Subject: Unmanned 5G survey boat for rivers and reservoirs

We survey river beds and reservoirs for water authorities. Our crews need a portable unmanned hydrological survey boat that follows lines by itself, measures depth and position, and sends data and live video ashore over 5G. When the network fails, they must be able to steer it by hand from the bank. We expect to take 150 a year.

Two people carry it down rough banks. Ready to run, without the current profiler below, it should weigh no more than 30 kg, and it must lie on a load floor of 1.2 by 0.6 m. It works in silty fresh water and full sun, in depths down to 250 mm. It should reach 3.5 m/s to get home against a current, and run 3.5 hours at 1.5 m/s; allow 240 W on average for that, instruments included. Crews must change batteries on the bank without tools. Our chargers are for 33.6 V lithium packs.

Our position receivers have a 5/8-11 socket. Depth must be taken within 30 mm of the plumb line through the position receiver, with the boat lying still. Some jobs replace the echo sounder with a current profiler of 8 kg, up to 170 mm across and 205 mm high, held by four M6 screws on a 60 or 82 mm circle, with a clear view down. The camera should see all round, and up to the undersides of bridges.

The closed hull must meet IP67, and the boat must stay afloat if swamped, profiler aboard. Anyone beside it must be able to stop the propellers with one push, without cutting the radio link.

You have the usual workshop and suppliers of a small-craft and instrument builder: machining, sheet metal, welding, casting, forging, laminating, plastics forming and moulding, printing, rubber, foam, finishing and electronics.

## Design

Positions run forward from the stern (x), to port (y) and up from the bottom of the propeller ducts (z), in mm.

**1. Turn the brief into loads**
- I estimate 23 kg and use 25 kg in the sums. With the profiler that is 33 kg, or 324 N. One handle or the bow line must take it all, so both get 330 N.
- The profiler at 3 g gives 8 × 29.4 = 235 N; I use 240 N.
- Energy is 3.5 h × 240 W = 840 Wh.

**2. Put the instrument through the middle of one hull**
- A sounder on the transom would sit half a metre from a central receiver, and every depth would need a heading correction. A well at x 520 puts sounder, mast and receiver on one axis.
- Its 180 bore leaves 5 a side round the profiler. The mounting face at z 273 puts a 205 high instrument's face at z 68, flush with the keel.
- A catamaran would also float the load: two hulls of 1.1 × 0.16 m, 60% full, draw about 156 mm. It needs two sealed hulls and a bridge, and leaves the profiler exposed between them. One hull wins.

**3. Form two shells and glue them at the rim**
- Hull and deck are vacuum-formed ASA, 3.5 thick, which stands sunlight. Laminate would be stiffer, but 300 hand-laid shells a year is slow work. Forming asks for draft and generous radii.
- Side keels reach z 58, 10 below the sounder.

**4. Steer with two ducted pods**
- A rudder does nothing at standstill. Pods at y ±184 turn the boat without way on: 98 N from one gives 98 × 0.184 = 18 N m.
- Inboard motors would put shaft seals through the hull. In a pod, a leaking seal drowns one motor, not the boat, and the river cools the body.
- Shallow water limits the duct to 100 across. The propeller is 85, in a throat of 87.

**5. Match motor, shaft and mount**
- Top speed needs an estimated 1.0 N m per propeller. The direct-drive motor gives 1.2 N m rated and 1.6 peak at 5,300 rpm, without a gearbox.
- At 1.6 N m the 8 mm stainless shaft sees about 25 MPa at its pin hole, before stress concentration; four times that at the hole's edge is 100, about half the 205 at which 316 yields. The rear 608 bearing takes thrust both ways.
- Silt meets a V-ring and shield, then a lip seal, a grease chamber and a second lip seal.
- Unlimited thrust is 175 N. From shaft to hull skin that is 175 × 0.113 = 20 N m. The strut and a milled aluminium backing clamp the skin with four M5 screws. At 2.5 N m each holds about 2,500 N; the thrust adds about 165 N to each of two. The screws' nylon patch and creep of the warm ASA take some of the preload; what remains has to be measured, and a time for retightening set.

**6. Keep the bow down**
- With the bow held at rim level, both pods at full thrust lift it with 2 × 175 × 0.156 = 55 N m, about all the hull can right. Below 1 m/s the autopilot therefore caps torque at 0.7 N m, an estimated 98 N a pod and 31 N m. Under way the controllers allow 1.0 N m.

**7. Put the batteries in the bow, under the camera**
- Two packs of 590 Wh give 1,180 Wh. Under the aft hatch, at about x 200 instead of 807, their 5.4 kg would add 32 N m stern-down, too much beside the pods.
- A separate bow hatch means another seal. The camera's 150 opening passes an 84 × 120 pack with about 5 to spare at its rounded corners, so the camera is the lid. Four ring screws, the plugs and two knobs need only fingers.

**8. Turn the camera without limit**
- Pan runs on two thin bearings with a slip ring. The stepper and 3:1 gears give 0.07 N m; bearing and slip-ring drag should be a fraction of that, to be measured.
- Tilt runs from level to 92° upward. About 80 g, even 10 off the axis, needs 0.008 N m; the motor gives 0.025. The smoked dome seals both axes.

**9. Make it float full of water**
- Foam blocks and poured foam total 23 litres. Swamped, the boat displaces an estimated 37 litres against 33 kg. Up to z 197, the poured foam also keeps water in one bay from reaching the other.

**10. Wire it for stopping and service**
- Power runs from packs through an 80 A fuse, main switch and contactor to two 60 A controllers. Two motors at 900 W draw about 61 A at the packs' nominal 29.6 V.
- The mushroom button opens the contactor and also stops the throttle signals, in case a contact welds. Router and radios stay live.
- Power leads run to starboard, camera leads to port, over the bulkheads. Phase leads run through a keyed plug in the top of each strut. There are no hoses.

**Making**
- Hull, deck, lid: vacuum formed, routed, drilled in jigs.
- Pods, struts, mast, camera flange: aluminium, turned or milled; pods hard anodised.
- Propeller shafts: stainless, turned and ground.
- Trays, backing strips, covers: laser-cut 5052, some bent.
- Propellers: investment cast, one of each hand.
- Well, bulkheads, bearers: ABS sheet and bar, which glue to ASA.
- Foam: sawn blocks and one pour.
- Camera cradle: printed.
- Bought: motors, bearings, seals, packs, controllers, router, autopilot, sounder, receiver, antennas, handles, fasteners.

**Assembly**
1. Glue well foot, bulkheads and well into the hull; pour the foam; add stringers, bearers and drains.
2. Build each pod, pressure-test it through its port, and bolt it on from below.
3. Fit trays, power parts, shelf, boards and foam blocks.
4. Fit out the deck, glue it on and pour the well's upper seal.
5. Add handles and bow eye; leak-test.
6. Load the packs, then fit camera, sounder, mast, receiver, antennas and hatch.

A pod comes off from outside with four screws and a plug. The hatch serves the power parts, router and control board.

**Check against the brief**
- 150 a year: not shown. The processes suit 300 shells and 300 pods, but the hours per boat have to be worked out against your workshop's.
- Floor of 1.2 × 0.6 m: met, about 1,050 × 518 over the shock cords.
- 30 kg: 23 kg estimated; to be tested on the scales.
- 250 mm of water: about 193 laden, at the ducts; to be tested afloat.
- 3.5 m/s: a little over 4 estimated; to be tested.
- 3.5 h: to be tested; 1,180 / 240 = 4.9 h if 240 W holds.
- Toolless battery change and 33.6 V charging: met, with fingers only and 8 cells × 4.2 V. A full pack plugged in beside an empty one drives a surge that only their own protection limits; a blocking device or a rule to change both has to be settled.
- Receiver thread: met.
- Profiler: size, screw circles and view down met; the 240 N load to be tested.
- Depth within 30 mm of the receiver's plumb line: met at the sounder's face up to 3.6° of trim. The axis is common, and the estimated 1.9° over 477 of height shifts it 16. From about 0.43 m below the sounder the beam's own tilt puts it more than 30 off, and must be corrected from the measured pitch.
- Camera all round: missed astern. The mast hides about 6°, and receiver and antennas hide more. Bridges ahead and abeam are in view. A second, fixed camera must look aft and up from behind the antennas, over the hatch lid and stop button; its angle of view, its sealed lead and its share of power and data have to be worked out.
- IP67: to be tested by immersion.
- Afloat when swamped: to be tested; it will lie stern-down.
- One-push stop, radios live: met.
- Hand steering: a separate 2.4 GHz receiver works without the network; its range over water has yet to be measured from the bank.
- Carried by two: balance met by the sum, to be confirmed by hanging the boat with its packs in. That handle, bow eye and rim hold 330 N isn't shown; the handle's rating must be asked of its maker, and all three pulled. There is one handle a side, with its middle at x 472. I estimate packs with tray and clamp at 5.9 kg at x 804, camera 1.1 at 738, mast, receiver and sounder 2.6 at 519, pods with struts, backings and controllers 5.3 at 143, electronics 1.4 at 160 and the rest 8.7 at 432. That puts the mass centre at 11,645 / 25 = 466; the profiler's 8 kg at 520 moves it to 15,805 / 33 = 479. Handles at 421 would leave it 45 to 58 ahead of the grips, and a dropping bow can pull a carrier over on a rough bank.
- Line following, silt, sun, and video over 5G: to be tested in service.

**Weak spots**
- With the profiler aboard, the rim stands only about 13 above the water at the stern.
- Bow lift at standstill depends on a software cap, to be proved by a bollard pull. It stays open until then; if the bow still rears, the controllers' own limit must come down from 1.0 N m and the top speed be worked out again.
- Changing packs opens the bay and means handling the camera.
- The well holds one instrument at a time.

The model below has only one camera; it can't be released until the second is in.

design.py (build123d, millimetres) builds the pieces and their assembly, and ends with product, the parts list, where each made piece names the folder of its shop programs. Its other words: bodies: what moves as one, the first standing still; joins: how the copies of a body hold; joints: a tree, each at 0 in the pose drawn; after: joints that move first; holds_by: the pair that keeps a setting, or hand, or load; lifts_off: kept on by its weight, or free to be pulled out; couples: gears, screws, belts and cables; cables: drawn only; order: each copy with the way it comes from, and how far; show: about six seconds of the product at work; comes_out: pulls right out; yearly: how many are made in a year; spec: the ratings, loads, sizes and flows of such a product; drives: what moves each axis; tools: tool points with their payload; balances: it walks, flies, swims or balances. Part 1 of 4:

FILE: design.py
"""Portable 5G hydrological survey boat: two shells, two ducted pods, a sounder well, a GNSS mast and a pan-tilt camera."""

import functools
import math

from build123d import *


# ---------------------------------------------------------------- shells (x forward, y to port, z up)
WALL = 3.5
RIM_Z, LIP_Z, RIM_FOOT, DECK_Z, COAMING_Z = 206, 197, 190, 322, 344
JOINT_Z, UNDER_RIM_Z, CEILING_Z = RIM_Z - WALL, RIM_Z - 2 * WALL, DECK_Z - WALL
# Plans: x of the stern, its half width, x of the widest place, its half width, x of the bow, stern radius, bow radius
RIM_PLAN = (2, 232, 530, 252, 1055, 60, 18)  # the shells lap by 12 at the narrowest
FOREDECK_PLAN = (430, 160, 600, 188, 1022, 20, 24)
COVE_PLAN, COVE_TOP_PLAN, COVE_RISE = (150, 191, 560, 209, 1010, 30, 40), (150, 155, 560, 173, 952, 30, 40), 28
SHEER_PLAN, CHINE_PLAN = (40, 118, 570, 215, 1034, 30, 18), (54, 96, 660, 168, 938, 30, 18)
BOTTOM_PLAN, BILGE_PLAN = (405, 104, 700, 114, 914, 40, 25), (-30, 200, 640, 250, 1040, 40, 25)
WING_PLAN = (34, 212, 470, 225, 1005, 34, 40)
TRUNK_CORNERS = [(26, 180, 26), (238, 203, 60), (268, 191, 60), (665, 191, 120), (765, 136, 150), (902, 104, 21)]  # x, y, radius
TRUNK_FOOT, TRUNK_DRAFT, FOREDECK_DRAFT, WING_DRAFT = 197, 5, 5.5, 7
FOREDECK_X, FOREDECK_Z, FOREDECK_R = 640, 317, 700
SHEER_Z, BILGE_Z, KEEL_Z, SHELF_Z, FIN_Z, FIN_ROOT_Z = 212, 142, 68, 163, 58, 150
WING_LINE = [(-20, SHELF_Z), (217, SHELF_Z, 14), (234, 145, 30), (330, 133, 300), (690, 124, 30), (780, 195)]  # x, z, radius
FIN_LINE = [(285, 156), (425, FIN_Z, 110), (628, FIN_Z, 22), (716, 156)]
FIN_SECTION, FIN_INSET = [(168, 40), (116, 150), (116, 270), (300, 270), (300, 40)], 3  # inner face
TRUNK_R, FOREDECK_EDGE_R, EDGE_R, CHINE_R, WING_R, FIN_R = 8.5, 9, 7.5, 12, 9, 10
PLINTH_BLEND, FOOT_BLEND, COAMING_BLEND, WING_BLEND, FIN_BLEND, FLANGE_BLEND = 5, 2, 2, 7, 4, 2.5
FLANGE_INSET = 8.5
FLOOR_Z = KEEL_Z + WALL
RUN_SLOPE = (BILGE_Z - KEEL_Z) / (BOTTOM_PLAN[0] - BILGE_PLAN[0])

# ---------------------------------------------------------------- stock and fasteners
PLATE, SHEET, BEND_R, GASKET, SQUEEZED = 4, 3, 3, 1.5, 1.2
BACKING_T, SHIM = 5, (4, 8, 1)  # tapped plates under the deck, and the shims that stop the deck gaskets
SHIM_HOLE = SHIM[1] - 0.5  # the sponge grips its shims
CLEAR = {3: 3.4, 4: 4.5, 5: 5.5, 6: 6.6, 12: 12.5, 16: 16.5}
PITCH = {3: 0.5, 4: 0.7, 5: 0.8, 6: 1, 12: 1.5, 16: 2}
SINK = {3: 6.9, 4: 9.2, 5: 11.4}  # ISO 10642 heads
SEAT_Z = DECK_Z + SHIM[2]

# ---------------------------------------------------------------- hatch
HATCH_X, LID_L, LID_W, LID_R, LID_DEPTH, LID_WALL, LID_EDGE_R, LID_DRAFT = 194, 278, 324, 31, 14, 3, 7, 3
COAMING_INSET, COAMING_DRAFT = 4, 4
OPENING = (230, 276, 10)
SPONGE, SPONGE_SQUEEZED, SPONGE_WIDTH, SPONGE_FRONT = 5, 3.2, 6, 10  # wider in front, so that its 230 N centre on the catches
FRAME_Z = COAMING_Z + SPONGE_SQUEEZED
LID_Z = FRAME_Z + SHEET + LID_WALL
FRAME_OUTSIDE, FRAME_INSIDE, TAB_W, TAB_NOTCH = (256, 306, 20), (196, 248, 6), 14, 16
STIFFENER, STIFFENER_T, STIFFENER_THREAD = (218, 270, 10), 10, 6.5  # carries the catches' pull to the lid's ends
THIN_SEAL, THIN_SQUEEZED = 1, 0.8  # under the lid screws and the stop switch
LID_SCREWS = [(s * 104, y) for s in (-1, 1) for y in (-86, 0, 86)] + [(x, s * 130) for s in (-1, 1) for x in (-52, 52)]
CATCH_X, CATCH_Y, CATCH_FOOT, CATCH_POST, CATCH_PITCH, CATCH_THREAD = 217, 172, (38, 14, 3), 14, 26, 12
CATCH_HOLES, CATCH_STRIP = (-38, -CATCH_PITCH / 2, CATCH_PITCH / 2), (64, 10)
# A wire rope of 250 ties the lid to the starboard catch strip. The stop lead is gripped at both ends, and is 200 longer.
TETHER_X, TETHER_Y, TETHER_TURN, EYELET_T, EYELET_L = CATCH_X + CATCH_HOLES[0], (STIFFENER_T - STIFFENER[1]) / 2, 30, 1.5, 18
STOP_LEAD_D, P_CLIP_T, P_CLIP_REACH, STOP_PLUG, STOP_PLUG_X, STOP_PLUG_Y = 4, 1, 12, (11, 44), 160, -95
STOP_X, STOP_HOLE, STOP_D, STOP_H, STOP_TRAVEL = 135, 22.5, 52, 22, 4  # IEC 60947-5-1 panel hole of 22

# ---------------------------------------------------------------- deck fittings
HANDLE_X, HANDLE_Y, HANDLE_PITCH, HANDLE_FOOT, HANDLE_RISE, HANDLE_STRIP = 472, 233, 186, 7, 46, (206, 12)  # bolted through both shells
EYE_X, EYE_SHANK, EYE_SLEEVE = 1031, 24, 12
BOW_PLATE = [(-31, 48), (-66, 81, 3), (-73, 73, 3), (-31, 35), (-8, 10)]  # half outline from the eye, round the stem: x, y, radius
BOW_PLATE_TIP = (15, 0, 12)
VENT_Z, DRAIN_Z, DRAIN_STUD, DRAIN_BLOCK, DRAIN_BLOCK_T = 289, 150, 13, (50, 18, 4), 8
ANTENNA_X, ANTENNA_Y, ANTENNA_H, ANTENNA_D = 376, 80, 334, 18
SOCKET_HOLE, SOCKET_FLANGE, SOCKET_PITCH, SOCKET_T = 16, 25.4, 18.2, 2  # N-type four-hole panel socket
OUTLET_X, OUTLET_PITCH, OUTLET_HOLE, ANTENNA_STRIP = 370, 26, 8, (34, 192)
SOCKET_SCREWS = [(a * SOCKET_PITCH / 2, s * ANTENNA_Y + b * SOCKET_PITCH / 2) for s in (-1, 1) for a in (-1, 1) for b in (-1, 1)]
OUTLET_SCREWS = [(OUTLET_X - ANTENNA_X, s * OUTLET_PITCH / 2) for s in (-1, 1)]

# ---------------------------------------------------------------- well, mast and sounder
WELL_X, WELL_BORE, WELL_GAP, WELL_RING_D, WELL_FOOT_D, WELL_FOOT_T, WELL_LEAD_IN = 520, 180, 2, 228, 210, 8, 2
WELL_D = WELL_BORE + 2 * SHEET
WELL_SEAT = WELL_D + 2 * WELL_GAP  # the tube floats in foot and deck until the gap is poured full
WELL_TOP, WELL_SEAL_H, GLAND_Z = DECK_Z - 1.5, 7, 294
WELL_H = WELL_TOP - FLOOR_Z
BOSS_D, BOSS_H, BOSS_HOLE, BOSS_SPIGOT = 25, 6, 20, 4  # a flat seat for the gland
COVER_R, COVER_FLAT, TONGUE_L, TONGUE_W = 120, 106, 136, 64
COVER_SCREWS = [(a * 78, b * 72) for a in (-1, 1) for b in (-1, 1)]
MAST_D, FOOT_H, MAST_H, STUD_L, MAST_BORE, MAST_BORE_DEPTH, MAST_THREAD = 24, 20, 113, 18, 14, 85, 24
SURVEY_D, SURVEY_PITCH, SURVEY_L = 15.875, 25.4 / 11, 16  # 5/8-11 UNC survey stud
STUD_RELIEF, STUD_RELIEF_D = 4, 12.6
FOOT_KEY_D, FOOT_KEY_FLATS, FOOT_KEY_H, PLATE_PLAY = 19, 16.5, 3.5, 0.4  # two flats key the foot in the centre plate
FOOT_Z = SEAT_Z + PLATE
RECEIVER_Z, RECEIVER_TURN = FOOT_Z + FOOT_H + MAST_H, 22
SOUNDER_D, SOUNDER_H, SOUNDER_FLANGE, SOUNDER_PCD, FAIRING_D, FAIRING_T = 64, 50, 96, 82, 173, 5
# The payload flange is the mast's nut and stays in the boat. Its socket takes the sounder's post, on one screw; in the sounder's place a current profiler
# up to 170 across and 205 high bolts under its face, on either circle of four M6, and looks through the open well.
PAYLOAD_D, PAYLOAD_T, PAYLOAD_HUB, PAYLOAD_H, PAYLOAD_PCDS, POST_SOCKET, POST_PLAY, POST_SCREW_DROP = 100, 6, 34, 50, (60, 82), 28, 0.15, 10
PAYLOAD_Z = SEAT_Z - PAYLOAD_H
POST_D, POST_HOLE, GROMMET_Z, POST_TOP = 22, 8, 262, PAYLOAD_Z + POST_SOCKET
POST_H, POST_HOLE_Z = POST_TOP - KEEL_Z - SOUNDER_H, GROMMET_Z - KEEL_Z - SOUNDER_H
SOUNDER_PLUG, SOUNDER_PLUG_OFFSET, SOUNDER_PLUG_Z = (18, 64), 29, 178  # on the post

# ---------------------------------------------------------------- camera
CAMERA_X, CAMERA_HOLE, CAMERA_D, CAMERA_PCD = 738, 150, 186, 170
DOME_R, DOME_WALL, DOME_Z, DOME_FLANGE_R, DOME_RECESS = 51, 2, 336, 57.5, 3
FLANGE_LIP, FLANGE_CONE, FLANGE_H, FLANGE_RING_R = 5.5, 10, 13, 64
# The camera is the lid of the battery bay: four screws with folding rings, flush in the flange, turn by hand into closed nuts.
FLANGE_SEAT_Z, FLANGE_COUNTERBORE, RING_SCREW_L, CLOSED_NUT_HOLE, CLOSED_NUT_THREAD = 3.5, 13, 16, 5.4, 8
PILLAR_PCD, PILLAR_H, PILLAR_STUD, PAN_PLATE_D = 134, 25, 5, 144
PAN_Z, TILT_Z = SEAT_Z - PILLAR_H, 346
HOUSING_D, HOUSING_H, HOUSING_PILOT, HOUSING_PILOT_H, HOUSING_PCD, SLIP_RING_PCD, HOUSING_LAND = 46, 21, 29, 2.8, 39, 35, 7
PAN_BEARING = (17, 26, 5)  # 6803
MODULE, WHEEL_TEETH, PINION_TEETH, BACKLASH = 1, 54, 18, 0.15
GEAR_CENTRES = MODULE * (WHEEL_TEETH + PINION_TEETH) / 2
WHEEL_LIFT, WHEEL_W, WHEEL_BOSS_D, WHEEL_BOSS_H, WHEEL_PILOT, WHEEL_BORE, WHEEL_SHOULDER, SPINDLE_L = 2.7, 5, 34, 2.5, 12, 8, 19.5, 20
PINION_W, PINION_LIFT, YOKE_SCREW_X, MAGNET_R, TILT_MAGNET_R = 7, 0.5, 12.5, 21.5, 9
WHEEL_Z = PAN_Z - SHEET + HOUSING_PILOT_H
YOKE_Z = WHEEL_Z + WHEEL_LIFT + WHEEL_W + WHEEL_BOSS_H
YOKE_L, YOKE_GAP, YOKE_OVER, YOKE_CORNER, BUSH_D, PIVOT_D = 40, 41, 9, 6, 5.5, 4
STEPPER_D, STEPPER_H, STEPPER_OFFSET, STEPPER_EARS, STEPPER_EAR_T, STEPPER_BOSS = 24, 19, 7, 31, 0.8, 9  # 24BYJ48
STEPPER_SHAFT, STEPPER_FLATS, STEPPER_SHAFT_L = 5, 3, 9
BLOCK = (44, 26, 28)
CRADLE_L, CRADLE_W, CRADLE_FLOOR, CRADLE_SCREW_X = 28, 38, 3, 8
CAMERA_PLUG = (-41, 0, 40, 24, 14, 50, 90)  # a unit under the pan plate

# ---------------------------------------------------------------- pods (z forward from just behind the shaft's end, y up)
POD_X, POD_Y, POD_Z = 16, 184, 50
POD_R, POD_WIDEST, POD_AFT_ARC, POD_FORE_ARC, NOSE_ANGLE, NOSE_TIP_R = 39, 150, 320, 205, 24, 2.5
TAIL_END, NECK_START, NECK_END, BODY_START, BODY_END = 35, 56, 68, 84, 205
TAIL_D, NECK_D, FIT, TIGHT = 28, 42, 0.04, 0.005  # play of a spigot, and a k5 bearing seat
TAIL_FLATS, TAIL_FLATS_L, HOOK_HOLE, HOOK_HOLE_Z = 24, 10, (5, 3), 210  # the caps take a spanner and a DIN 1810 B hook spanner
REGISTER_D, REGISTER_L, POD_THREAD, POD_PITCH, POD_THREAD_L, POD_RELIEF = 58, 7, 56, 1.5, 8, 3
SPIGOT_L, SPIGOT_BORE, RING_GROOVE, SPIGOT_RELIEF = 16, 49, (1.5, 2.65, 54.9), (6.5, 2.65, 53.6)  # from the shoulder, width, diameter
STATOR_D, STATOR_BORE, STACK_START, STACK_L, WINDING_D, WINDING_L, ROTOR_D = 54, 30, 103, 45, 47, 7, 29
STACK_END = STACK_START + STACK_L
POD_BEARING, REAR_BEARING_Z, FRONT_BEARING_Z = (8, 22, 7), 70, 176  # 608
WEB_START, MOTOR_ROOM_D, SHOULDER_D, TAIL_FACE, SHAFT_WAY = 173, 51, 18, 80, 10
# From the water inward: a V-ring on its shield, which throws off silt, a lip seal, a chamber packed with marine grease, and a second lip seal.
V_RING, SEAL_SHIELD, SEAL, GREASE_L, INNER_SEAL = (8, 13, 3), (10, 15.9, 1), (8, 16, 5), 7, (8, 14, 4)
SEAL_Z = TAIL_END + V_RING[2] + SEAL_SHIELD[2]
INNER_SEAL_Z = SEAL_Z + SEAL[2] + GREASE_L
TEST_PORT_Z, TEST_PORT_R, TEST_PORT_D = 163, 33.5, 11  # under the pod, to pressure-test it and to look for water
SHAFT_START, SHAFT_END, SHAFT_STEP, ROTOR_SEAT, COLLAR_D, COLLAR_L = 1, 183.5, 10, 12, 15, 4
KEY, KEY_DEPTH = (4, 25), 2.5  # DIN 6885 A 4 x 4 x 25
PROP_D, PROP_PITCH, BLADES, HUB_D, HUB_START, HUB_END, BLADE_EDGE, BLADE_ROOT_R = 85, 76, 3, 26, 12, 34, 1.2, 1
BLADE_ROWS = [(9, 23, 4.4), (16, 27, 4), (25, 33, 3.2), (34, 36, 2.5), (43, 33, 1.9)]  # radius, chord, thickness
PIN_D, PIN_L, PIN_Z, PIN_SLOT = 3, 18, 32, (22, 3.2)
DUCT_START, DUCT_END, DUCT_R, DUCT_THROAT, DUCT_WIDEST, DUCT_SINK_R = 8, 55, 50, 87, (36, 47), 49.8
VANES, VANE_T, VANE_START, VANE_END, VANE_HUB_R, VANE_ROOT_R = 4, 6, 38, 48, 20.5, 4.5
VANE_SCREW_Z, NECK_SCREW_Z, NECK_SCREWS, RADIAL_THREAD = 43, 63, 8, 7
STRUT_Z, STRUT_FLOOR, STRUT_PITCH, LEAD_BORE = 152, 36.5, 30, 12
STRUT_CORNERS = [(33, 0, 6), (9, 11, 20), (-9, 11, 20), (-33, 0, 6), (-9, -11, 20), (9, -11, 20)]
STRUT_FLANGE, STRUT_FLANGE_T, STRUT_CHAMFER = (82, 38, 11), 15, 7
STRUT_BOLTS = [(a * 30, b * 8) for a in (-1, 1) for b in (-1, 1)]
STRUT_SCREW_L, STRUT_GRIP, STRUT_COUNTERBORE, STRUT_BOLT_SEAT = 50, 7.5, 9.5, 6
PLUG_BORE, PLUG_DEPTH, PHASE_PLUG, LEAD_SEAL_DEPTH, LEAD_SEAL_L = 17, 4, (16, 30), 24, 22
# Pod and strut are bolted metal to metal, with O-rings of this cord in the strut's foot
CORD, CORD_DEPTH, LEAD_RING, SCREW_RING = 1.5, 1.15, 13, 6
# Strut and backing clamp the skin. An O-ring in the strut seals the pilot's hole and one in the backing each screw's, squeezed 25% at any skin from 2.5 to 5.
SKIN_CORD, SKIN_CORD_DEPTH, SKIN_GROOVE, TOP_RING, BOLT_RING = 2, 1.5, 3, (46, 31), 8
PILOT_D, PILOT_H, PILOT_PLAY, PILOT_HOLE, LEAD_IN = 24, 12, 0.12, 25, 0.5  # it slides in the backing, in heat paste, and takes the speed controller's heat to the water
# The backing spans the hull's shelf from the outer wall inward, and overhangs its inner edge
BACKING_CORNERS = [(43, -72, 6), (43, 19, 6), (-43, 19, 6), (-43, -72, 6)]  # y outboard
BACKING_PAD, BACKING_PAD_H, BACKING_THREAD = (70, 29, 6), 13, 13
STRUT_X, STRUT_TOP, BACKING_Z = POD_X + STRUT_Z, SHELF_Z, SHELF_Z + WALL
STRUT_H = STRUT_TOP - POD_Z - STRUT_FLOOR
STRUT_SEAT = STRUT_H + STRUT_GRIP - STRUT_SCREW_L

# ---------------------------------------------------------------- inside the hull
BULKHEAD_T, BULKHEAD_TOP, AFT_BULKHEAD_X, FORE_BULKHEAD_X, WIRE_Y, WIRE_Z = 3, 197, 411, 626, 175, 205  # the cables pass over the bulkheads
AFT_BULKHEAD = [(85, FLOOR_Z), (112, 77.5), (139, 92), (147, 92.5), (157, 75), (198, 75), (201.5, 80), (207.5, 132), (212, 140), (219, BULKHEAD_TOP)]  # half outline: y, z
FORE_BULKHEAD = [(112, FLOOR_Z), (141, 88), (150, 88), (158, 71), (165, 66), (179, 66), (183, 71), (189.5, 127), (193.5, 135), (199.5, 180), (203.5, BULKHEAD_TOP)]
STRINGER_Y, STRINGER_T, STRINGER_START, STRINGER_STEP, STRINGER_END = 60, 12, 84, 263, 400
POWER_Z, STEP_Z, POWER_SCREWS_X, INSERT_D, INSERT_L = 137, 105, (98, 250), 5, 8
POWER_X, POWER_L, POWER_W, TRAY_LIP = 172, 180, 204, 18
POWER_WINDOWS = [(140, -42, 66, 66), (130, 75, 46, 30)]  # x, y, length, width
DECKBOARD_X, DECKBOARD_L, DECKBOARD_W, SHELF_POST_H = 126, 88, 252, 60
SHELF_POSTS = [(DECKBOARD_X + a * 37, b * 88) for a in (-1, 1) for b in (-1, 1)]
DECKBOARD_Z = POWER_Z + SHEET + SHELF_POST_H
# The packs lie as far forward as the bow allows, to balance the pods. Each passes the camera's opening and slides ahead, the first under the tray's hook.
BATTERY, BATTERY_R, BATTERY_EDGE_R, SPACER, BATTERY_X, BATTERY_PLAY, BATTERY_LIP, PAD_T = (84, 120, 138), 10, 3, 26, 796, 0.5, 20, 3
END_STOP_W, SIDE_LIP_L, HOOK_REACH, TRAY_WINDOW, TRAY_WINDOW_X, HOOK_WINDOW = 80, 160, 18, (60, 54, 10), 36, (96, 44, 10)
CLAMP, CLAMP_Y, CLAMP_SCREW_L, CLINCH_HOLE = (50, 76, 8), 28, 150, 6.4
BEARER, BEARER_L, BEARER_Y, BEARER_PITCH = 12, 144, 40, 124
CUSHION, PACK_PITCH = (120, 76, 6), BATTERY[0] + PAD_T  # sponge on each pack's fore face
BATTERY_TRAY_Z, BATTERY_TRAY_L = FLOOR_Z + BEARER, 2 * PACK_PITCH + SPACER
BATTERY_Z, SPACER_X, HOOK_H = BATTERY_TRAY_Z + SHEET + PAD_T, BATTERY_X - PACK_PITCH, SHEET + PAD_T + BATTERY[2] + BATTERY_PLAY
PACK_X = [SPACER_X + (SPACER + BATTERY[0]) / 2 + k * PACK_PITCH for k in (0, 1)]
SPACER_TUBE, SPACER_WALL, PAD_SQUEEZE = (20, 45), 2, 1  # the knobs draw the clamp down on this tube, and the clamp presses the aft pack into its pad
SPACER_H, TUBE_X = PAD_T - PAD_SQUEEZE + BATTERY[2], SPACER_X + (SPACER - SPACER_TUBE[0]) / 2 - BATTERY_PLAY
PACK_Z, PAD_L = (BATTERY_Z - PAD_SQUEEZE, BATTERY_Z), (SIDE_LIP_L + BATTERY_TRAY_L) / 2 - SPACER
BILGE_DRAIN_X, BILGE_DRAIN_Y, LIMBER_D = 644, 78, 5  # the battery bay's own drain, clear of the sounder's flow
# With 23 litres of foam the swamped boat displaces 37 litres, against 33 kg laden.
SIDE_FOAM, SIDE_FOAM_H, SIDE_FOAM_Z = [(0, 66), (160, 66), (160, 141), (70, 167), (0, 150)], 126, 102  # plan from the fore bulkhead
UPPER_FOAM = [(95, BULKHEAD_TOP), (150, BULKHEAD_TOP), (183, 228), (176, 311), (95, 311)]  # y, z; the bevel is the cables' way
AFT_FOAM, STERN_FOAM, STERN_FOAM_Z = (140, 284, 172), (296, 104, 34), 259
CLIP_X, CLIP_Z, CLIP_RISE = 330, 284, 8.5
EAR_T = 3
# Units: x, y, length, width, height, pitch of the two screws, direction of their line
CONTROLLER = (0, -52, 62, 36, 22, 72, 0)  # on the pod's backing
CONVERTER = (130, 32, 62, 42, 24, 72, 0)
FUSE = (226, -68, 42, 24, 26, 52, 90)
ISOLATOR = (226, -2, 36, 36, 26, 46, 90)
CONTACTOR = (226, 62, 36, 36, 38, 46, 90)
BUSBAR = (128, -42, 76, 26, 26, 86, 90)
SMALL_FUSE = (188, 66, 42, 22, 22, 52, 90)
CHARGE_FUSE = (188, -45, *SMALL_FUSE[2:])
CHARGE = (188, 14, 18, 16, 20, 26, 90)
PRECHARGE_FUSE = (254, 0, 30, 14, 22, 40, 90)
ROUTER = (DECKBOARD_X, 66, 96, 80, 28, 106, 90)
BOARD_X, BOARD_Y, BOARD_L, BOARD_W, BOARD_T, BOARD_R, BOARD_LIFT = DECKBOARD_X, -62, 84, 120, 1.6, 3, 8
BOARD_HOLES = [(a * 37, y) for a in (-1, 1) for y in (-55, 0, 55)]
PLUGS = {"supply": (-33, 32), "sense": (-33, 13), "slip ring": (33, -21), "pan home": (33, -42), "pan motor": (33, 15), "coil": (33, 38),
         "router": (-19, 52), "autopilot": (7.2, 52), "receiver": (26, 52), "sounder": (19, -52), "leak": (-3, -52), "stop": (-20, -52)}
POWER_UNITS = [CONVERTER, FUSE, ISOLATOR, CONTACTOR, BUSBAR, SMALL_FUSE, CHARGE_FUSE, CHARGE, PRECHARGE_FUSE]
SHELF_WINDOW, PROBE, PROBE_Y, PROBE_Z = (56, 80, 10), (8, 30, 4), 30, 77

BASE = (Align.CENTER, Align.CENTER, Align.MIN)
HANGING = (Align.CENTER, Align.CENTER, Align.MAX)


# ================================================================ sketches
def ring_of(count, radius, start=0):
    return [(radius * math.cos(a), radius * math.sin(a)) for a in (math.radians(start + 360 * k / count) for k in range(count))]


def ears(unit):
    x, y, *_, pitch, turn = unit
    return [(x + a, y + b) for a, b in ring_of(2, pitch / 2, turn)]


def boat_plan(z, sizes, inset=0, up=1):
    """A waterline: a square stern and two arcs a side."""
    stern, stern_half, widest, half, bow, stern_r, bow_r = sizes
    with BuildSketch(Plane((0, 0, z), (1, 0, 0), (0, 0, up))) as plan:
        with BuildLine():
            for side in (1, -1):
                TangentArc((widest, side * half), (stern, side * stern_half), tangent=(-1, 0))
                TangentArc((widest, side * half), (bow, 0), tangent=(1, 0))
            Line((stern, -stern_half), (stern, stern_half))
        make_face()
        fillet(plan.vertices().group_by(Axis.X)[0], stern_r)
        fillet(plan.vertices().sort_by(Axis.X)[-1], bow_r)
        if inset:
            offset(amount=-inset)
    return plan.sketch


def outline(plane, corners, inset=0):
    """A polygon; a third number rounds that corner."""
    with BuildSketch(plane) as shape:
        with BuildLine():
            Polyline(*[c[:2] for c in corners], close=True)
        make_face()
        for x, y, *radius in corners:
            if radius:
                fillet(shape.vertices().sort_by_distance((x, y, 0))[0], radius[0])
        if inset:
            offset(amount=-inset, kind=Kind.INTERSECTION)
    return shape.sketch


def half_section(points):
    """The area between the z axis and a contour of (r, z); a third number is the radius of the arc that ends there."""
    points = [(0, points[0][1])] * (points[0][0] > 0) + list(points) + [(0, points[-1][1])] * (points[-1][0] > 0)
    with BuildSketch(Plane.XZ) as section:
        with BuildLine():
            for a, b in zip(points, points[1:] + [points[0][:2]]):
                RadiusArc(a[:2], b[:2], b[2]) if len(b) > 2 else Line(a[:2], b)
        make_face()
    return section.sketch


def groove(z, width, inner_d, outer_d):
    with BuildSketch(Plane.XZ) as section, Locations((inner_d / 2, z)):
        Rectangle((outer_d - inner_d) / 2, width, align=Align.MIN)
    return section.sketch


def circles(plane, places, d):
    with BuildSketch(plane) as pattern, Locations(*places):
        Circle(d / 2)
    return pattern.sketch


def bore(at, along, d, depth, thread=None, sink=None):
    """A drilled hole as a tool body, with its point; thread is (size, depth), sink the countersink's diameter."""
    mouth = [((thread[0] if thread else d) / 2, -3)] if not sink else [(sink / 2, -3), (sink / 2, 0), (d / 2, (sink - d) / 2)]
    tapped = [(thread[0] / 2, thread[1]), (d / 2, thread[1])] if thread else []
    with BuildPart(mode=Mode.PRIVATE) as tool:
        revolve(half_section([*mouth, *tapped, (d / 2, depth), (0, depth + 0.3 * d)]), Axis.Z)
    return Plane(at, z_dir=along).location * tool.part


def spokes(count, radius, z, start):
    """Radial holes: where each begins, and its direction."""
    return [((x, y, z), (-x / radius, -y / radius, 0)) for x, y in ring_of(count, radius, start)]


def gear(plane, teeth, turn=0):
    """Involute spur teeth, 20 degrees."""
    pitch_r, angle = MODULE * teeth / 2, math.radians(20)
    base_r, root_r, tip_r = pitch_r * math.cos(angle), pitch_r - 1.25 * MODULE, pitch_r + MODULE
    involute = lambda a: math.tan(a) - a
    half = lambda r: (math.pi * MODULE / 2 - BACKLASH) / (2 * pitch_r) + involute(angle) - involute(math.acos(min(base_r / r, 1)))
    start = max(base_r, root_r)
    with BuildSketch(plane) as wheel:
        with BuildLine():
            for k in range(teeth):
                spot = lambda r, side, k=k: (r * math.cos(a := math.radians(turn) + 2 * math.pi * k / teeth + side * half(r)), r * math.sin(a))
                for side in (-1, 1):
                    ThreePointArc(spot(start, side), spot((start + tip_r) / 2, side), spot(tip_r, side))
                    if start > root_r:
                        Line(spot(root_r, side), spot(start, side))
                RadiusArc(spot(tip_r, -1), spot(tip_r, 1), -tip_r)
                RadiusArc(spot(root_r, 1), spot(root_r, -1, k + 1), -root_r)
        make_face()
    return wheel.sketch


def creases(part, low=-1000, high=1000):
    """The sharp edges between two heights."""
    faces = {}
    for face in part.faces():
        for edge in face.edges():
            faces.setdefault(edge, []).append(face)
    return [e for e, f in faces.items() if len(f) == 2 and low < (e @ 0.5).Z < high and f[0].normal_at(e @ 0.5).get_angle(f[1].normal_at(e @ 0.5)) > 6]


# ================================================================ shells: each body is the outside, or with w = WALL the room inside
@functools.cache
def deck_body(w):
    with BuildPart(mode=Mode.PRIVATE) as foredeck:
        extrude(boat_plan(TRUNK_FOOT, FOREDECK_PLAN, w), amount=DECK_Z - TRUNK_FOOT, taper=FOREDECK_DRAFT)
        with BuildSketch(Plane.XZ):
            with BuildLine():
                fall = JernArc((FOREDECK_X, FOREDECK_Z - w), (1, 0), FOREDECK_R - w, -40)
                Polyline(fall @ 0, (0, FOREDECK_Z - w), (0, 400), ((fall @ 1).X, 400), fall @ 1)
            make_face()
        extrude(amount=300, both=True, mode=Mode.SUBTRACT)
        fillet(creases(foredeck.part, TRUNK_FOOT + 1), FOREDECK_EDGE_R - w)
    with BuildPart(mode=Mode.PRIVATE) as rim:
        loft([boat_plan(RIM_FOOT, RIM_PLAN, w), boat_plan(RIM_Z - w, RIM_PLAN, w + (RIM_Z - w - RIM_FOOT) / 16)], ruled=True)
        fillet(creases(rim.part, LIP_Z), EDGE_R - w)
    with BuildPart(mode=Mode.PRIVATE) as coaming:
        with BuildSketch(Plane.XY.offset(DECK_Z - 10)), Locations((HATCH_X, 0)):
            RectangleRounded(LID_L - 2 * (COAMING_INSET + w), LID_W - 2 * (COAMING_INSET + w), LID_R - COAMING_INSET - w)
        extrude(amount=COAMING_Z - w - DECK_Z + 10, taper=COAMING_DRAFT)
        fillet(creases(coaming.part, DECK_Z), EDGE_R - w)
    with BuildPart(mode=Mode.PRIVATE) as deck:
        corners = [*[(x, -y, r) for x, y, r in TRUNK_CORNERS], *TRUNK_CORNERS[::-1]]
        extrude(outline(Plane.XY.offset(TRUNK_FOOT), corners, w), amount=DECK_Z - w - TRUNK_FOOT, taper=TRUNK_DRAFT)
        fillet(creases(deck.part, TRUNK_FOOT + 1), TRUNK_R - w)
        for feature, above, blend in ((foredeck, TRUNK_FOOT + 1, PLINTH_BLEND), (rim, TRUNK_FOOT + 1, FOOT_BLEND), (coaming, DECK_Z - 5, COAMING_BLEND)):
            add(feature.part)
            fillet(creases(deck.part, above), blend + w)
        loft([boat_plan(JOINT_Z - 0.5, COVE_PLAN, 1.65 * w), boat_plan(JOINT_Z - 0.5 + COVE_RISE, COVE_TOP_PLAN, 1.65 * w)], ruled=True)
    return deck.part


@functools.cache
def hull_body(w):
    side_view = lambda line: outline(Plane.XZ, [*line, (line[-1][0], 260), (line[0][0], 260)], w)
    with BuildPart(mode=Mode.PRIVATE) as wings:
        extrude(boat_plan(SHEER_Z, WING_PLAN, w, -1), amount=110, taper=WING_DRAFT)
        extrude(side_view(WING_LINE), amount=300, both=True, mode=Mode.INTERSECT)
        fillet(creases(wings.part, high=SHEER_Z - 1), WING_R - w)
    with BuildPart(mode=Mode.PRIVATE) as fins:
        extrude(boat_plan(SHEER_Z, WING_PLAN, w + FIN_INSET, -1), amount=160, taper=WING_DRAFT)
        extrude(side_view(FIN_LINE), amount=300, both=True, mode=Mode.INTERSECT)
        extrude(outline(Plane.YZ, FIN_SECTION, w), amount=900, dir=(1, 0, 0), mode=Mode.INTERSECT)
        split(bisect_by=Plane.XY.offset(FIN_ROOT_Z), keep=Keep.BOTTOM)
        fillet(creases(fins.part, high=FIN_ROOT_Z - 1), FIN_R - w)
        mirror(about=Plane.XZ)
    with BuildPart(mode=Mode.PRIVATE) as bottom:
        loft([boat_plan(KEEL_Z + w, BOTTOM_PLAN, w / 4), boat_plan(BILGE_Z + w, BILGE_PLAN, w / 4)], ruled=True)
        extrude(boat_plan(BILGE_Z + w, BILGE_PLAN, w / 4), amount=120, dir=(0, 0, 1))
    with BuildPart(mode=Mode.PRIVATE) as hull:
        loft([boat_plan(SHEER_Z, SHEER_PLAN, 1.06 * w), boat_plan(KEEL_Z - 4, CHINE_PLAN, 1.06 * w)], ruled=True)
        add(bottom.part, mode=Mode.INTERSECT)
        fillet(creases(hull.part, KEEL_Z + w + 0.5, SHEER_Z - 1), CHINE_R - w)
        for feature, blend in ((wings, WING_BLEND), (fins, FIN_BLEND)):
            add(feature.part)
            fillet([e for e in creases(hull.part, high=SHEER_Z - 1) if abs((e @ 0.5).Z - KEEL_Z - w) > 0.01], blend + w)
        with Locations((RIM_PLAN[4] / 2, 0, JOINT_Z - WALL + w)):
            Box(1140 + w, 580 + w, 30 + w, align=BASE)
        fillet([e for e in creases(hull.part, JOINT_Z - WALL - 0.1, JOINT_Z + 0.1) if abs((e @ 0.5).Y) < 280 and 0 < (e @ 0.5).X < RIM_PLAN[4]], FLANGE_BLEND + w)
    return hull.part


def run_z(x):
    """The inside of the bottom, where it rises toward the stern."""
    return FLOOR_Z + RUN_SLOPE * (BOTTOM_PLAN[0] + WALL / 4 - x)


TRANSOM_RAKE = (CHINE_PLAN[0] - SHEER_PLAN[0]) / (SHEER_Z - KEEL_Z + 4)
DRAIN = Plane((SHEER_PLAN[0] + TRANSOM_RAKE * (SHEER_Z - DRAIN_Z), 0, DRAIN_Z), (0, 1, 0), (-1, 0, -TRANSOM_RAKE))
PLINTH_RAKE = math.tan(math.radians(TRUNK_DRAFT))
VENT = Plane((TRUNK_CORNERS[-1][0] - PLINTH_RAKE * (VENT_Z - TRUNK_FOOT), 0, VENT_Z), (0, 1, 0), (1, 0, PLINTH_RAKE))
BILGE_DRAIN = Plane((BILGE_DRAIN_X, BILGE_DRAIN_Y, KEEL_Z), (0, 1, 0), (0, 0, -1))
POD_HOLES = [(STRUT_X + x, s * POD_Y + y, d) for s in (-1, 1) for places, d in (([(0, 0)], PILOT_HOLE), (STRUT_BOLTS, CLEAR[5])) for x, y in places]
RIM_HOLES = [(HANDLE_X + a * HANDLE_PITCH / 2, s * HANDLE_Y, CLEAR[5]) for s in (-1, 1) for a in (-1, 1)] + [(EYE_X, 0, EYE_SLEEVE + 0.2)]
CAMERA_SCREWS = ring_of(4, CAMERA_PCD / 2, 45)
DECK_HOLES = [
    *[(CATCH_X + x, s * CATCH_Y, CLEAR[4]) for s in (-1, 1) for x in CATCH_HOLES],
    *[(ANTENNA_X + x, y, CLEAR[3]) for x, y in SOCKET_SCREWS + OUTLET_SCREWS],
    *[(WELL_X + x, y, CLEAR[4]) for x, y in COVER_SCREWS],
    *[(CAMERA_X + x, y, CLEAR[4]) for x, y in CAMERA_SCREWS],
    (OUTLET_X, 0, OUTLET_HOLE),
]
DECK_OPENINGS = [(WELL_X, 0, WELL_SEAT), (CAMERA_X, 0, CAMERA_HOLE), *[(ANTENNA_X, s * ANTENNA_Y, CLEAR[16]) for s in (-1, 1)]]


def make_hull():
    with BuildPart() as hull:
        add(hull_body(0))
        add(hull_body(WALL), mode=Mode.SUBTRACT)
        extrude(boat_plan(FIN_Z - 10, RIM_PLAN, FLANGE_INSET), amount=SHEER_Z, dir=(0, 0, 1), mode=Mode.INTERSECT)
        for z, holes in ((KEEL_Z, [(WELL_X, 0, WELL_BORE)]), (SHELF_Z, POD_HOLES), (UNDER_RIM_Z, RIM_HOLES)):
            with BuildSketch(Plane.XY.offset(z - 1)):
                for x, y, d in holes:
                    with Locations((x, y)):
                        Circle(d / 2)
            extrude(amount=WALL + 2, mode=Mode.SUBTRACT)
        with Locations(DRAIN, BILGE_DRAIN):
            Hole(CLEAR[12] / 2, 2 * WALL)  # drains
    return hull.part


def make_deck():
    with BuildPart() as deck:
        add(deck_body(0))
        add(deck_body(WALL), mode=Mode.SUBTRACT)
        split(bisect_by=Plane.XY.offset(LIP_Z))
        with BuildSketch(Plane.XY.offset(COAMING_Z)), Locations((HATCH_X, 0)):
            RectangleRounded(*OPENING)
        extrude(amount=-2 * WALL, mode=Mode.SUBTRACT)
        for z, holes in ((DECK_Z, DECK_HOLES + DECK_OPENINGS), (RIM_Z, RIM_HOLES)):
            with BuildSketch(Plane.XY.offset(z + 1)):
                for x, y, d in holes:
                    with Locations((x, y)):
                        Circle(d / 2)
            extrude(amount=-WALL - 2, mode=Mode.SUBTRACT)
        with Locations(VENT):
            Hole(CLEAR[12] / 2, 2 * WALL)
    return deck.part


# ================================================================ structure
def bulkhead(half):
    with BuildPart() as plate:
        extrude(outline(Plane.XY, [*half, *[(-y, z) for y, z in half[::-1]]]), amount=BULKHEAD_T, dir=(0, 0, 1))
    return plate.part


def make_aft_bulkhead():
    return bulkhead(AFT_BULKHEAD)


def make_fore_bulkhead():
    return bulkhead(FORE_BULKHEAD)


STRINGER = [(STRINGER_START, run_z(STRINGER_START)), (STRINGER_END, run_z(STRINGER_END)), (STRINGER_END, STEP_Z), (STRINGER_STEP, STEP_Z), (STRINGER_STEP, POWER_Z), (STRINGER_START, POWER_Z)]
INSERTS = [(x, POWER_Z) for x in POWER_SCREWS_X]
INSERT_HOLE = INSERT_L + 2


def make_stringer():
    with BuildPart() as stringer:
        extrude(outline(Plane.XY, STRINGER), amount=STRINGER_T, dir=(0, 0, 1))
        for x, y in INSERTS:
            add(bore((x, y, STRINGER_T / 2), (0, -1, 0), INSERT_D, INSERT_HOLE), mode=Mode.SUBTRACT)
    return stringer.part


BEARER_INSERTS = ring_of(2, BEARER_PITCH / 2)


def make_bearer():
    with BuildPart() as bearer:
        Box(BEARER_L, BEARER, BEARER)
        for x, y in BEARER_INSERTS:
            add(bore((x, y, BEARER / 2), (0, 0, -1), INSERT_D, INSERT_HOLE), mode=Mode.SUBTRACT)
    return bearer.part


def make_stern_foam():
    with BuildPart() as block:
        Box(*STERN_FOAM)
    return block.part


def make_aft_foam():
    with BuildPart() as block:
        Box(*AFT_FOAM)
    return block.part


MID_BAY = FORE_BULKHEAD_X - AFT_BULKHEAD_X - BULKHEAD_T
UPPER_FOAM_L = MID_BAY + 2 * BULKHEAD_T


def make_poured_foam():
    """Fills hull and fins between the bulkheads, so that no water passes from bay to bay."""
    with BuildPart() as filling:
        add(hull_body(WALL))
        with Locations((WELL_X, 0, BULKHEAD_TOP)):
            Box(MID_BAY, 2 * RIM_PLAN[3], BULKHEAD_TOP, align=HANGING, mode=Mode.INTERSECT)
        with Locations((WELL_X, 0, FLOOR_Z)):
            for d, height in ((WELL_D, WELL_H), (WELL_FOOT_D, WELL_FOOT_T)):
                Cylinder(d / 2, height, align=BASE, mode=Mode.SUBTRACT)
    return filling.part


def make_upper_foam():
    with BuildPart() as block:
        extrude(outline(Plane.YZ, UPPER_FOAM), amount=UPPER_FOAM_L / 2, both=True)
    return block.part


def make_battery_spacer():
    """The clamp's heel: it stands on the tray behind the packs, which it holds under the tray's hook."""
    with BuildPart() as tube:
        with BuildSketch():
            Rectangle(*SPACER_TUBE)
            Rectangle(*[side - 2 * SPACER_WALL for side in SPACER_TUBE], mode=Mode.SUBTRACT)
        extrude(amount=SPACER_H)
    return tube.part


def make_side_foam():
    with BuildPart() as block:
        extrude(outline(Plane.XY, SIDE_FOAM), amount=SIDE_FOAM_H / 2, both=True)
    return block.part


def make_well_tube():
    with BuildPart() as tube:
        with BuildSketch():
            Circle(WELL_D / 2)
            Circle(WELL_BORE / 2, mode=Mode.SUBTRACT)
        extrude(amount=WELL_H)
        with Locations(Plane((-WELL_D / 2, 0, GLAND_Z - FLOOR_Z), z_dir=(-1, 0, 0))):
            Hole(BOSS_HOLE / 2, 10)
    return tube.part


SPIGOT_R = (BOSS_HOLE - 0.1) / 2
GLAND_BOSS = [(SPIGOT_R - 0.5, -BOSS_SPIGOT), (SPIGOT_R, 0.5 - BOSS_SPIGOT), (SPIGOT_R, 0), (BOSS_D / 2, 0), (BOSS_D / 2, BOSS_H)]


def make_gland_boss():
    with BuildPart() as boss:
        revolve(half_section(GLAND_BOSS), Axis.Z)
        Hole(6)  # M12 x 1.5
    return boss.part


def flat(shape, thickness, holes=()):
    """A plate from a sketch; holes are (places, diameter), tapped ones at the thread's size."""
    with BuildPart() as plate:
        with BuildSketch():
            add(shape)
            for places, d in holes:
                with Locations(*places):
                    Circle(d / 2, mode=Mode.SUBTRACT)
        extrude(amount=thickness, dir=(0, 0, 1))
    return plate.part


def disc(d):
    return circles(Plane.XY, [(0, 0)], d)


def slab(length, width, radius, x=0):
    with BuildSketch() as shape, Locations((x, 0)):
        RectangleRounded(length, width, radius)
    return shape.sketch


CENTRE = [(0, 0)]
HANDLE_SCREWS = ring_of(2, HANDLE_PITCH / 2)
CATCH_SCREWS = [(x, 0) for x in CATCH_HOLES]


def make_well_foot():
    return flat(disc(WELL_FOOT_D), WELL_FOOT_T, [(CENTRE, WELL_SEAT)])


def make_well_ring():
    with BuildPart() as ring:
        add(flat(disc(WELL_RING_D), BACKING_T, [(CENTRE, WELL_SEAT), (COVER_SCREWS, 4)]))
        chamfer(ring.edges().group_by(Axis.Z)[0].sort_by(SortBy.RADIUS)[-2], WELL_LEAD_IN)
    return ring.part


def make_camera_ring():
    return flat(disc(CAMERA_D), SHEET, [(CENTRE, CAMERA_HOLE), (CAMERA_SCREWS, CLOSED_NUT_HOLE)])


def make_antenna_strip():
    return flat(slab(*ANTENNA_STRIP, 4), BACKING_T, [(ring_of(2, ANTENNA_Y, 90), CLEAR[16]), ([(OUTLET_X - ANTENNA_X, 0)], OUTLET_HOLE), (SOCKET_SCREWS + OUTLET_SCREWS, 3)])


def make_catch_strip():
    return flat(slab(*CATCH_STRIP, 3, (CATCH_HOLES[0] + CATCH_HOLES[-1]) / 2), BACKING_T, [(CATCH_SCREWS, 4)])


def make_handle_strip():
    return flat(slab(*HANDLE_STRIP, 3), BACKING_T, [(HANDLE_SCREWS, 5)])


def make_bow_plate():
    return flat(outline(Plane.XY, [BOW_PLATE_TIP, *BOW_PLATE, *[(x, -y, *r) for x, y, *r in BOW_PLATE[::-1]]]), BACKING_T, [(CENTRE, CLEAR[6])])


def make_drain_block():
    """The cross hole lets the last water reach the plug."""
    with BuildPart() as block:
        add(flat(slab(*DRAIN_BLOCK), DRAIN_BLOCK_T, [(CENTRE, 12)]))  # M12 x 1.5
        extrude(circles(Plane.XZ, [(0, DRAIN_BLOCK_T / 2)], LIMBER_D), amount=DRAIN_BLOCK[1], both=True, mode=Mode.SUBTRACT)
    return block.part


def make_pod_backing():
    with BuildPart() as backing:
        extrude(outline(Plane.XY, BACKING_CORNERS), amount=PLATE, dir=(0, 0, 1))
        extrude(slab(*BACKING_PAD), amount=PLATE + BACKING_PAD_H)
        Hole(PILOT_D / 2)
        with Locations(*ears(CONTROLLER)):
            Hole(1.5)  # M3
        for x, y in STRUT_BOLTS:
            add(bore((x, y, 0), (0, 0, 1), 5 - PITCH[5], BACKING_THREAD + 1.5, (5, BACKING_THREAD)), mode=Mode.SUBTRACT)
        extrude(circles(Plane.XY, STRUT_BOLTS, BOLT_RING + 2 * SKIN_CORD), amount=SKIN_CORD_DEPTH, mode=Mode.SUBTRACT)
    return backing.part


# ================================================================ hatch
def lid_body(w):
    with BuildPart(mode=Mode.PRIVATE) as body:
        with BuildSketch(Plane.XY.offset(-LID_DEPTH - 6)):
            RectangleRounded(LID_L - 2 * w, LID_W - 2 * w, LID_R - w)
        extrude(amount=LID_DEPTH + 6 - w, taper=LID_DRAFT)
        fillet(body.edges().group_by(Axis.Z)[-1], LID_EDGE_R - w)
    return body.part


TAB_X, TAB_REACH, TETHER_SCREW = CATCH_X - HATCH_X, CATCH_Y + TAB_W / 2, [(TETHER_X - HATCH_X, TETHER_Y)]


def make_hatch_lid():
    with BuildPart() as lid:
        add(lid_body(0))
        add(lid_body(LID_WALL), mode=Mode.SUBTRACT)
        split(bisect_by=Plane.XY.offset(-LID_DEPTH))
        with Locations(*LID_SCREWS):
            Hole(CLEAR[3] / 2)
        with Locations((STOP_X - HATCH_X, 0)):
            Hole(STOP_HOLE / 2)
        with Locations((TAB_X, 0, -LID_WALL)):
            Box(TAB_NOTCH, LID_W + 10, LID_DEPTH, align=HANGING, mode=Mode.SUBTRACT)
    return lid.part

def make_lid_frame():
    with BuildSketch() as frame:
        RectangleRounded(*FRAME_OUTSIDE)
        with Locations((TAB_X, 0)):
            RectangleRounded(TAB_W, 2 * TAB_REACH, 4)
        RectangleRounded(*FRAME_INSIDE, mode=Mode.SUBTRACT)
    return flat(frame.sketch, SHEET, [(LID_SCREWS, CLEAR[3]), ([(TAB_X, s * CATCH_Y) for s in (-1, 1)], CLEAR[5])])


def make_lid_stiffener():
    with BuildPart() as ring:
        with BuildSketch():
            RectangleRounded(*STIFFENER)
            RectangleRounded(STIFFENER[0] - 2 * STIFFENER_T, STIFFENER[1] - 2 * STIFFENER_T, FRAME_INSIDE[2], mode=Mode.SUBTRACT)
        extrude(amount=STIFFENER_T)
        with Locations(*TETHER_SCREW):
            Hole(2)  # M4
        for x, y in LID_SCREWS:
            add(bore((x, y, STIFFENER_T), (0, 0, -1), 3 - PITCH[3], STIFFENER_THREAD + 2, (3, STIFFENER_THREAD)), mode=Mode.SUBTRACT)
    return ring.part


def make_hatch_gasket():
    with BuildSketch() as ring:
        with Locations(((SPONGE_FRONT - SPONGE_WIDTH) / 2, 0)):
            RectangleRounded(OPENING[0] + SPONGE_WIDTH + SPONGE_FRONT, OPENING[1] + 2 * SPONGE_WIDTH, OPENING[2] + SPONGE_WIDTH)
        RectangleRounded(*OPENING, mode=Mode.SUBTRACT)
    return flat(ring.sketch, SPONGE)


CATCH_H = FRAME_Z - DECK_Z


def make_catch_post():
    length, width, foot = CATCH_FOOT
    with BuildPart() as post:
        extrude(slab(length, width, 3), amount=foot)
        extrude(slab(CATCH_POST, width, 3), amount=CATCH_H)
        with Locations(*ring_of(2, CATCH_PITCH / 2)):
            Hole(CLEAR[4] / 2)
        add(bore((0, 0, CATCH_H), (0, 0, -1), 5 - PITCH[5], CATCH_THREAD + 3, (5, CATCH_THREAD)), mode=Mode.SUBTRACT)
    return post.part


# ================================================================ well cover, mast and sounder
def foot_key(play=0):
    with BuildSketch() as key:
        Circle((FOOT_KEY_D + play) / 2)
        Rectangle(MAST_D, FOOT_KEY_FLATS + play, mode=Mode.INTERSECT)
    return key.sketch


def make_centre_plate():
    with BuildSketch() as cover:
        Circle(COVER_R)
        with Locations((COVER_FLAT, 0)):
            Rectangle(COVER_R, 2 * COVER_R, align=(Align.MIN, Align.CENTER), mode=Mode.SUBTRACT)
        Rectangle(TONGUE_L, TONGUE_W, align=(Align.MAX, Align.CENTER))
        corners = cover.vertices().filter_by(lambda v: abs(v.Y) > 1).group_by(Axis.X)
        fillet(corners[0] + corners[-1], 8)
        fillet(cover.vertices().filter_by(lambda v: abs(abs(v.Y) - TONGUE_W / 2) < 0.01 and v.X > 10 - TONGUE_L), 14)
        add(foot_key(PLATE_PLAY), mode=Mode.SUBTRACT)
    return flat(cover.sketch, PLATE, [(COVER_SCREWS, CLEAR[4])])


def make_well_gasket():
    with BuildSketch() as ring:
        Circle(WELL_RING_D / 2)
        with Locations((COVER_FLAT - 1, 0)):
            Rectangle(COVER_R, 2 * COVER_R, align=(Align.MIN, Align.CENTER), mode=Mode.SUBTRACT)
    return flat(ring.sketch, GASKET, [(CENTRE, WELL_SEAT), (COVER_SCREWS, SHIM_HOLE)])


FOOT_STUD = STUD_L + PLATE
MAST_FOOT = [(6.5, -FOOT_STUD), (8, 1.5 - FOOT_STUD), (8, -FOOT_KEY_H), (FOOT_KEY_D / 2, -FOOT_KEY_H), (FOOT_KEY_D / 2, 0), (MAST_D / 2 - 0.5, 0), (MAST_D / 2, 0.5), (MAST_D / 2, FOOT_H - 0.5), (MAST_D / 2 - 0.5, FOOT_H), (8, FOOT_H), (8, FOOT_H + STUD_L - 1.5), (6.5, FOOT_H + STUD_L)]
MAST = [(MAST_D / 2 - 0.5, 0), (MAST_D / 2, 0.5), (MAST_D / 2, MAST_H - 0.5), (MAST_D / 2 - 0.5, MAST_H), (SURVEY_D / 2, MAST_H), (SURVEY_D / 2, MAST_H + SURVEY_L - 1.5), (SURVEY_D / 2 - 1.5, MAST_H + SURVEY_L)]


def make_mast_foot():
    with BuildPart() as foot:
        revolve(half_section(MAST_FOOT), Axis.Z)  # an M16 stud each way
        for z in (-FOOT_KEY_H - STUD_RELIEF, FOOT_H):
            revolve(groove(z, STUD_RELIEF, STUD_RELIEF_D, MAST_D), Axis.Z, mode=Mode.SUBTRACT)
        with GridLocations(1, FOOT_KEY_FLATS + MAST_D, 1, 2):
            Box(MAST_D, MAST_D, FOOT_KEY_H, align=HANGING, mode=Mode.SUBTRACT)
    return foot.part


def make_mast():
    with BuildPart() as mast:
        revolve(half_section(MAST), Axis.Z)
        revolve(groove(MAST_H, STUD_RELIEF, STUD_RELIEF_D, MAST_D), Axis.Z, mode=Mode.SUBTRACT)
        add(bore((0, 0, 0), (0, 0, 1), MAST_BORE, MAST_BORE_DEPTH, (16, MAST_THREAD)), mode=Mode.SUBTRACT)
    return mast.part


SOCKET_R, SOCKET_TOP = (POST_D + POST_PLAY) / 2, POST_SOCKET - PAYLOAD_H
PAYLOAD_FLANGE = [(PAYLOAD_D / 2 - LEAD_IN, -PAYLOAD_H), (PAYLOAD_D / 2, LEAD_IN - PAYLOAD_H), (PAYLOAD_D / 2, PAYLOAD_T - PAYLOAD_H), (PAYLOAD_HUB / 2 + 3, PAYLOAD_T - PAYLOAD_H),
                  (PAYLOAD_HUB / 2, PAYLOAD_T + 3 - PAYLOAD_H, 3), (PAYLOAD_HUB / 2, -LEAD_IN), (PAYLOAD_HUB / 2 - LEAD_IN, 0)]
PAYLOAD_SOCKET = [(SOCKET_R + 2 * LEAD_IN, -PAYLOAD_H), (SOCKET_R, 2 * LEAD_IN - PAYLOAD_H), (SOCKET_R, SOCKET_TOP)]
PAYLOAD_BOLTS = [place for k, pcd in enumerate(PAYLOAD_PCDS) for place in ring_of(4, pcd / 2, 45 * k)]
POST_SCREW_PLACE = ((0, PAYLOAD_HUB / 2, SOCKET_TOP - POST_SCREW_DROP), (0, -1, 0))


def make_payload_flange():
    with BuildPart() as flange:
        revolve(half_section(PAYLOAD_FLANGE), Axis.Z)
        revolve(half_section(PAYLOAD_SOCKET), Axis.Z, mode=Mode.SUBTRACT)
        Hole(8)  # M16
        with Locations(*PAYLOAD_BOLTS):
            Hole(CLEAR[6] / 2)
        add(bore(*POST_SCREW_PLACE, CLEAR[5], PAYLOAD_HUB + 1, sink=SINK[5]), mode=Mode.SUBTRACT)
    return flange.part


def make_sounder_post():
    with BuildPart() as post:
        Cylinder(POST_D / 2, POST_H, align=BASE)
        Hole(MAST_BORE / 2)
        Cylinder(8, MAST_THREAD, align=BASE, mode=Mode.SUBTRACT)  # M16
        extrude(circles(Plane.XZ, [(0, POST_H - POST_SCREW_DROP)], 5), amount=POST_D, both=True, mode=Mode.SUBTRACT)  # M5
        with Locations(Plane((-POST_D / 2, 0, POST_HOLE_Z), z_dir=(-1, 0, 0))):
            Hole(POST_HOLE / 2, POST_D / 2)
    return post.part


SOUNDER_SCREWS = ring_of(4, SOUNDER_PCD / 2, 45)


def make_sounder_fairing():
    with BuildPart() as fairing:
        add(flat(disc(FAIRING_D), FAIRING_T, [(CENTRE, SOUNDER_D + PLATE_PLAY)]))
        for x, y in SOUNDER_SCREWS:
            add(bore((x, y, 0), (0, 0, 1), CLEAR[4], FAIRING_T + 1, sink=SINK[4]), mode=Mode.SUBTRACT)
    return fairing.part


# ================================================================ camera
CAMERA_FLANGE = [(CAMERA_D / 2 - 0.5, 0), (CAMERA_D / 2, 0.5), (CAMERA_D / 2, FLANGE_LIP - 1), (CAMERA_D / 2 - 1, FLANGE_LIP), (FLANGE_RING_R, FLANGE_CONE), (FLANGE_RING_R - 3, FLANGE_H)]
CAMERA_FLANGE_BORE = [(DOME_FLANGE_R + 0.5, 0), (DOME_FLANGE_R + 0.5, DOME_RECESS), (DOME_R + 0.5, DOME_RECESS), (DOME_R + 0.5, FLANGE_H)]
PILLARS = ring_of(3, PILLAR_PCD / 2, 60)
HOUSING_SCREWS, SLIP_RING_SCREWS = ring_of(3, HOUSING_PCD / 2), ring_of(3, SLIP_RING_PCD / 2, 60)
PAN_MOTOR_X = GEAR_CENTRES + STEPPER_OFFSET
PAN_MOTOR_SCREWS = [(PAN_MOTOR_X, s * STEPPER_EARS / 2) for s in (-1, 1)]
PAN_WIRE_HOLE = (0, 44)


def make_camera_flange():
    with BuildPart() as flange:
        revolve(half_section(CAMERA_FLANGE), Axis.Z)
        revolve(half_section(CAMERA_FLANGE_BORE), Axis.Z, mode=Mode.SUBTRACT)
        with Locations(*[(x, y, FLANGE_H) for x, y in CAMERA_SCREWS]):
            CounterBoreHole(CLEAR[4] / 2, FLANGE_COUNTERBORE / 2, FLANGE_H - FLANGE_SEAT_Z)
        for x, y in PILLARS:
            add(bore((x, y, 0), (0, 0, 1), 3 - PITCH[3], PILLAR_STUD + 2.5, (3, PILLAR_STUD + 1)), mode=Mode.SUBTRACT)
    return flange.part


def make_camera_gasket():
    return flat(disc(CAMERA_D - 2), GASKET, [(CENTRE, CAMERA_HOLE), (CAMERA_SCREWS, SHIM_HOLE)])


def make_pan_plate():
    return flat(disc(PAN_PLATE_D), SHEET, [(CENTRE, HOUSING_PILOT + 0.2), (PILLARS + HOUSING_SCREWS, CLEAR[3]), ([(GEAR_CENTRES, 0), PAN_WIRE_HOLE], STEPPER_BOSS + 0.2), (PAN_MOTOR_SCREWS + ears(CAMERA_PLUG), 3)])


UPPER_SEAT = HOUSING_PILOT_H - PAN_BEARING[2]
LOWER_SEAT = UPPER_SEAT - HOUSING_LAND
PAN_HOUSING = [(HOUSING_D / 2 - 0.5, -HOUSING_H), (HOUSING_D / 2, 0.5 - HOUSING_H), (HOUSING_D / 2, 0), (HOUSING_PILOT / 2, 0), (HOUSING_PILOT / 2, HOUSING_PILOT_H - 0.4), (HOUSING_PILOT / 2 - 0.4, HOUSING_PILOT_H)]
SEAT_R, TIGHT_SEAT_R = PAN_BEARING[1] / 2, (PAN_BEARING[1] - 0.01) / 2
PAN_HOUSING_BORE = [(SEAT_R + 0.5, -HOUSING_H), (TIGHT_SEAT_R, 0.5 - HOUSING_H), (TIGHT_SEAT_R, LOWER_SEAT), (SEAT_R - 1.2, LOWER_SEAT), (SEAT_R - 1.2, UPPER_SEAT), (SEAT_R, UPPER_SEAT), (SEAT_R, HOUSING_PILOT_H - 0.4), (SEAT_R + 0.4, HOUSING_PILOT_H)]
HOUSING_THREAD = 7.5
HOUSING_HOLES = [((x, y, z), (0, 0, way)) for places, z, way in ((HOUSING_SCREWS, 0, -1), (SLIP_RING_SCREWS, -HOUSING_H, 1)) for x, y in places]


def make_pan_housing():
    with BuildPart() as housing:
        revolve(half_section(PAN_HOUSING), Axis.Z)
        revolve(half_section(PAN_HOUSING_BORE), Axis.Z, mode=Mode.SUBTRACT)
        for at, along in HOUSING_HOLES:
            add(bore(at, along, 3 - PITCH[3], HOUSING_THREAD + 2, (3, HOUSING_THREAD)), mode=Mode.SUBTRACT)
    return housing.part


WHEEL_TOP = WHEEL_LIFT + WHEEL_W + WHEEL_BOSS_H
WHEEL_R = MODULE * (WHEEL_TEETH + 2) / 2
SPINDLE_GROOVE = (-2 * PAN_BEARING[2] - HOUSING_LAND - 1.1, 1.1, 16.2)  # DIN 471, 17 x 1
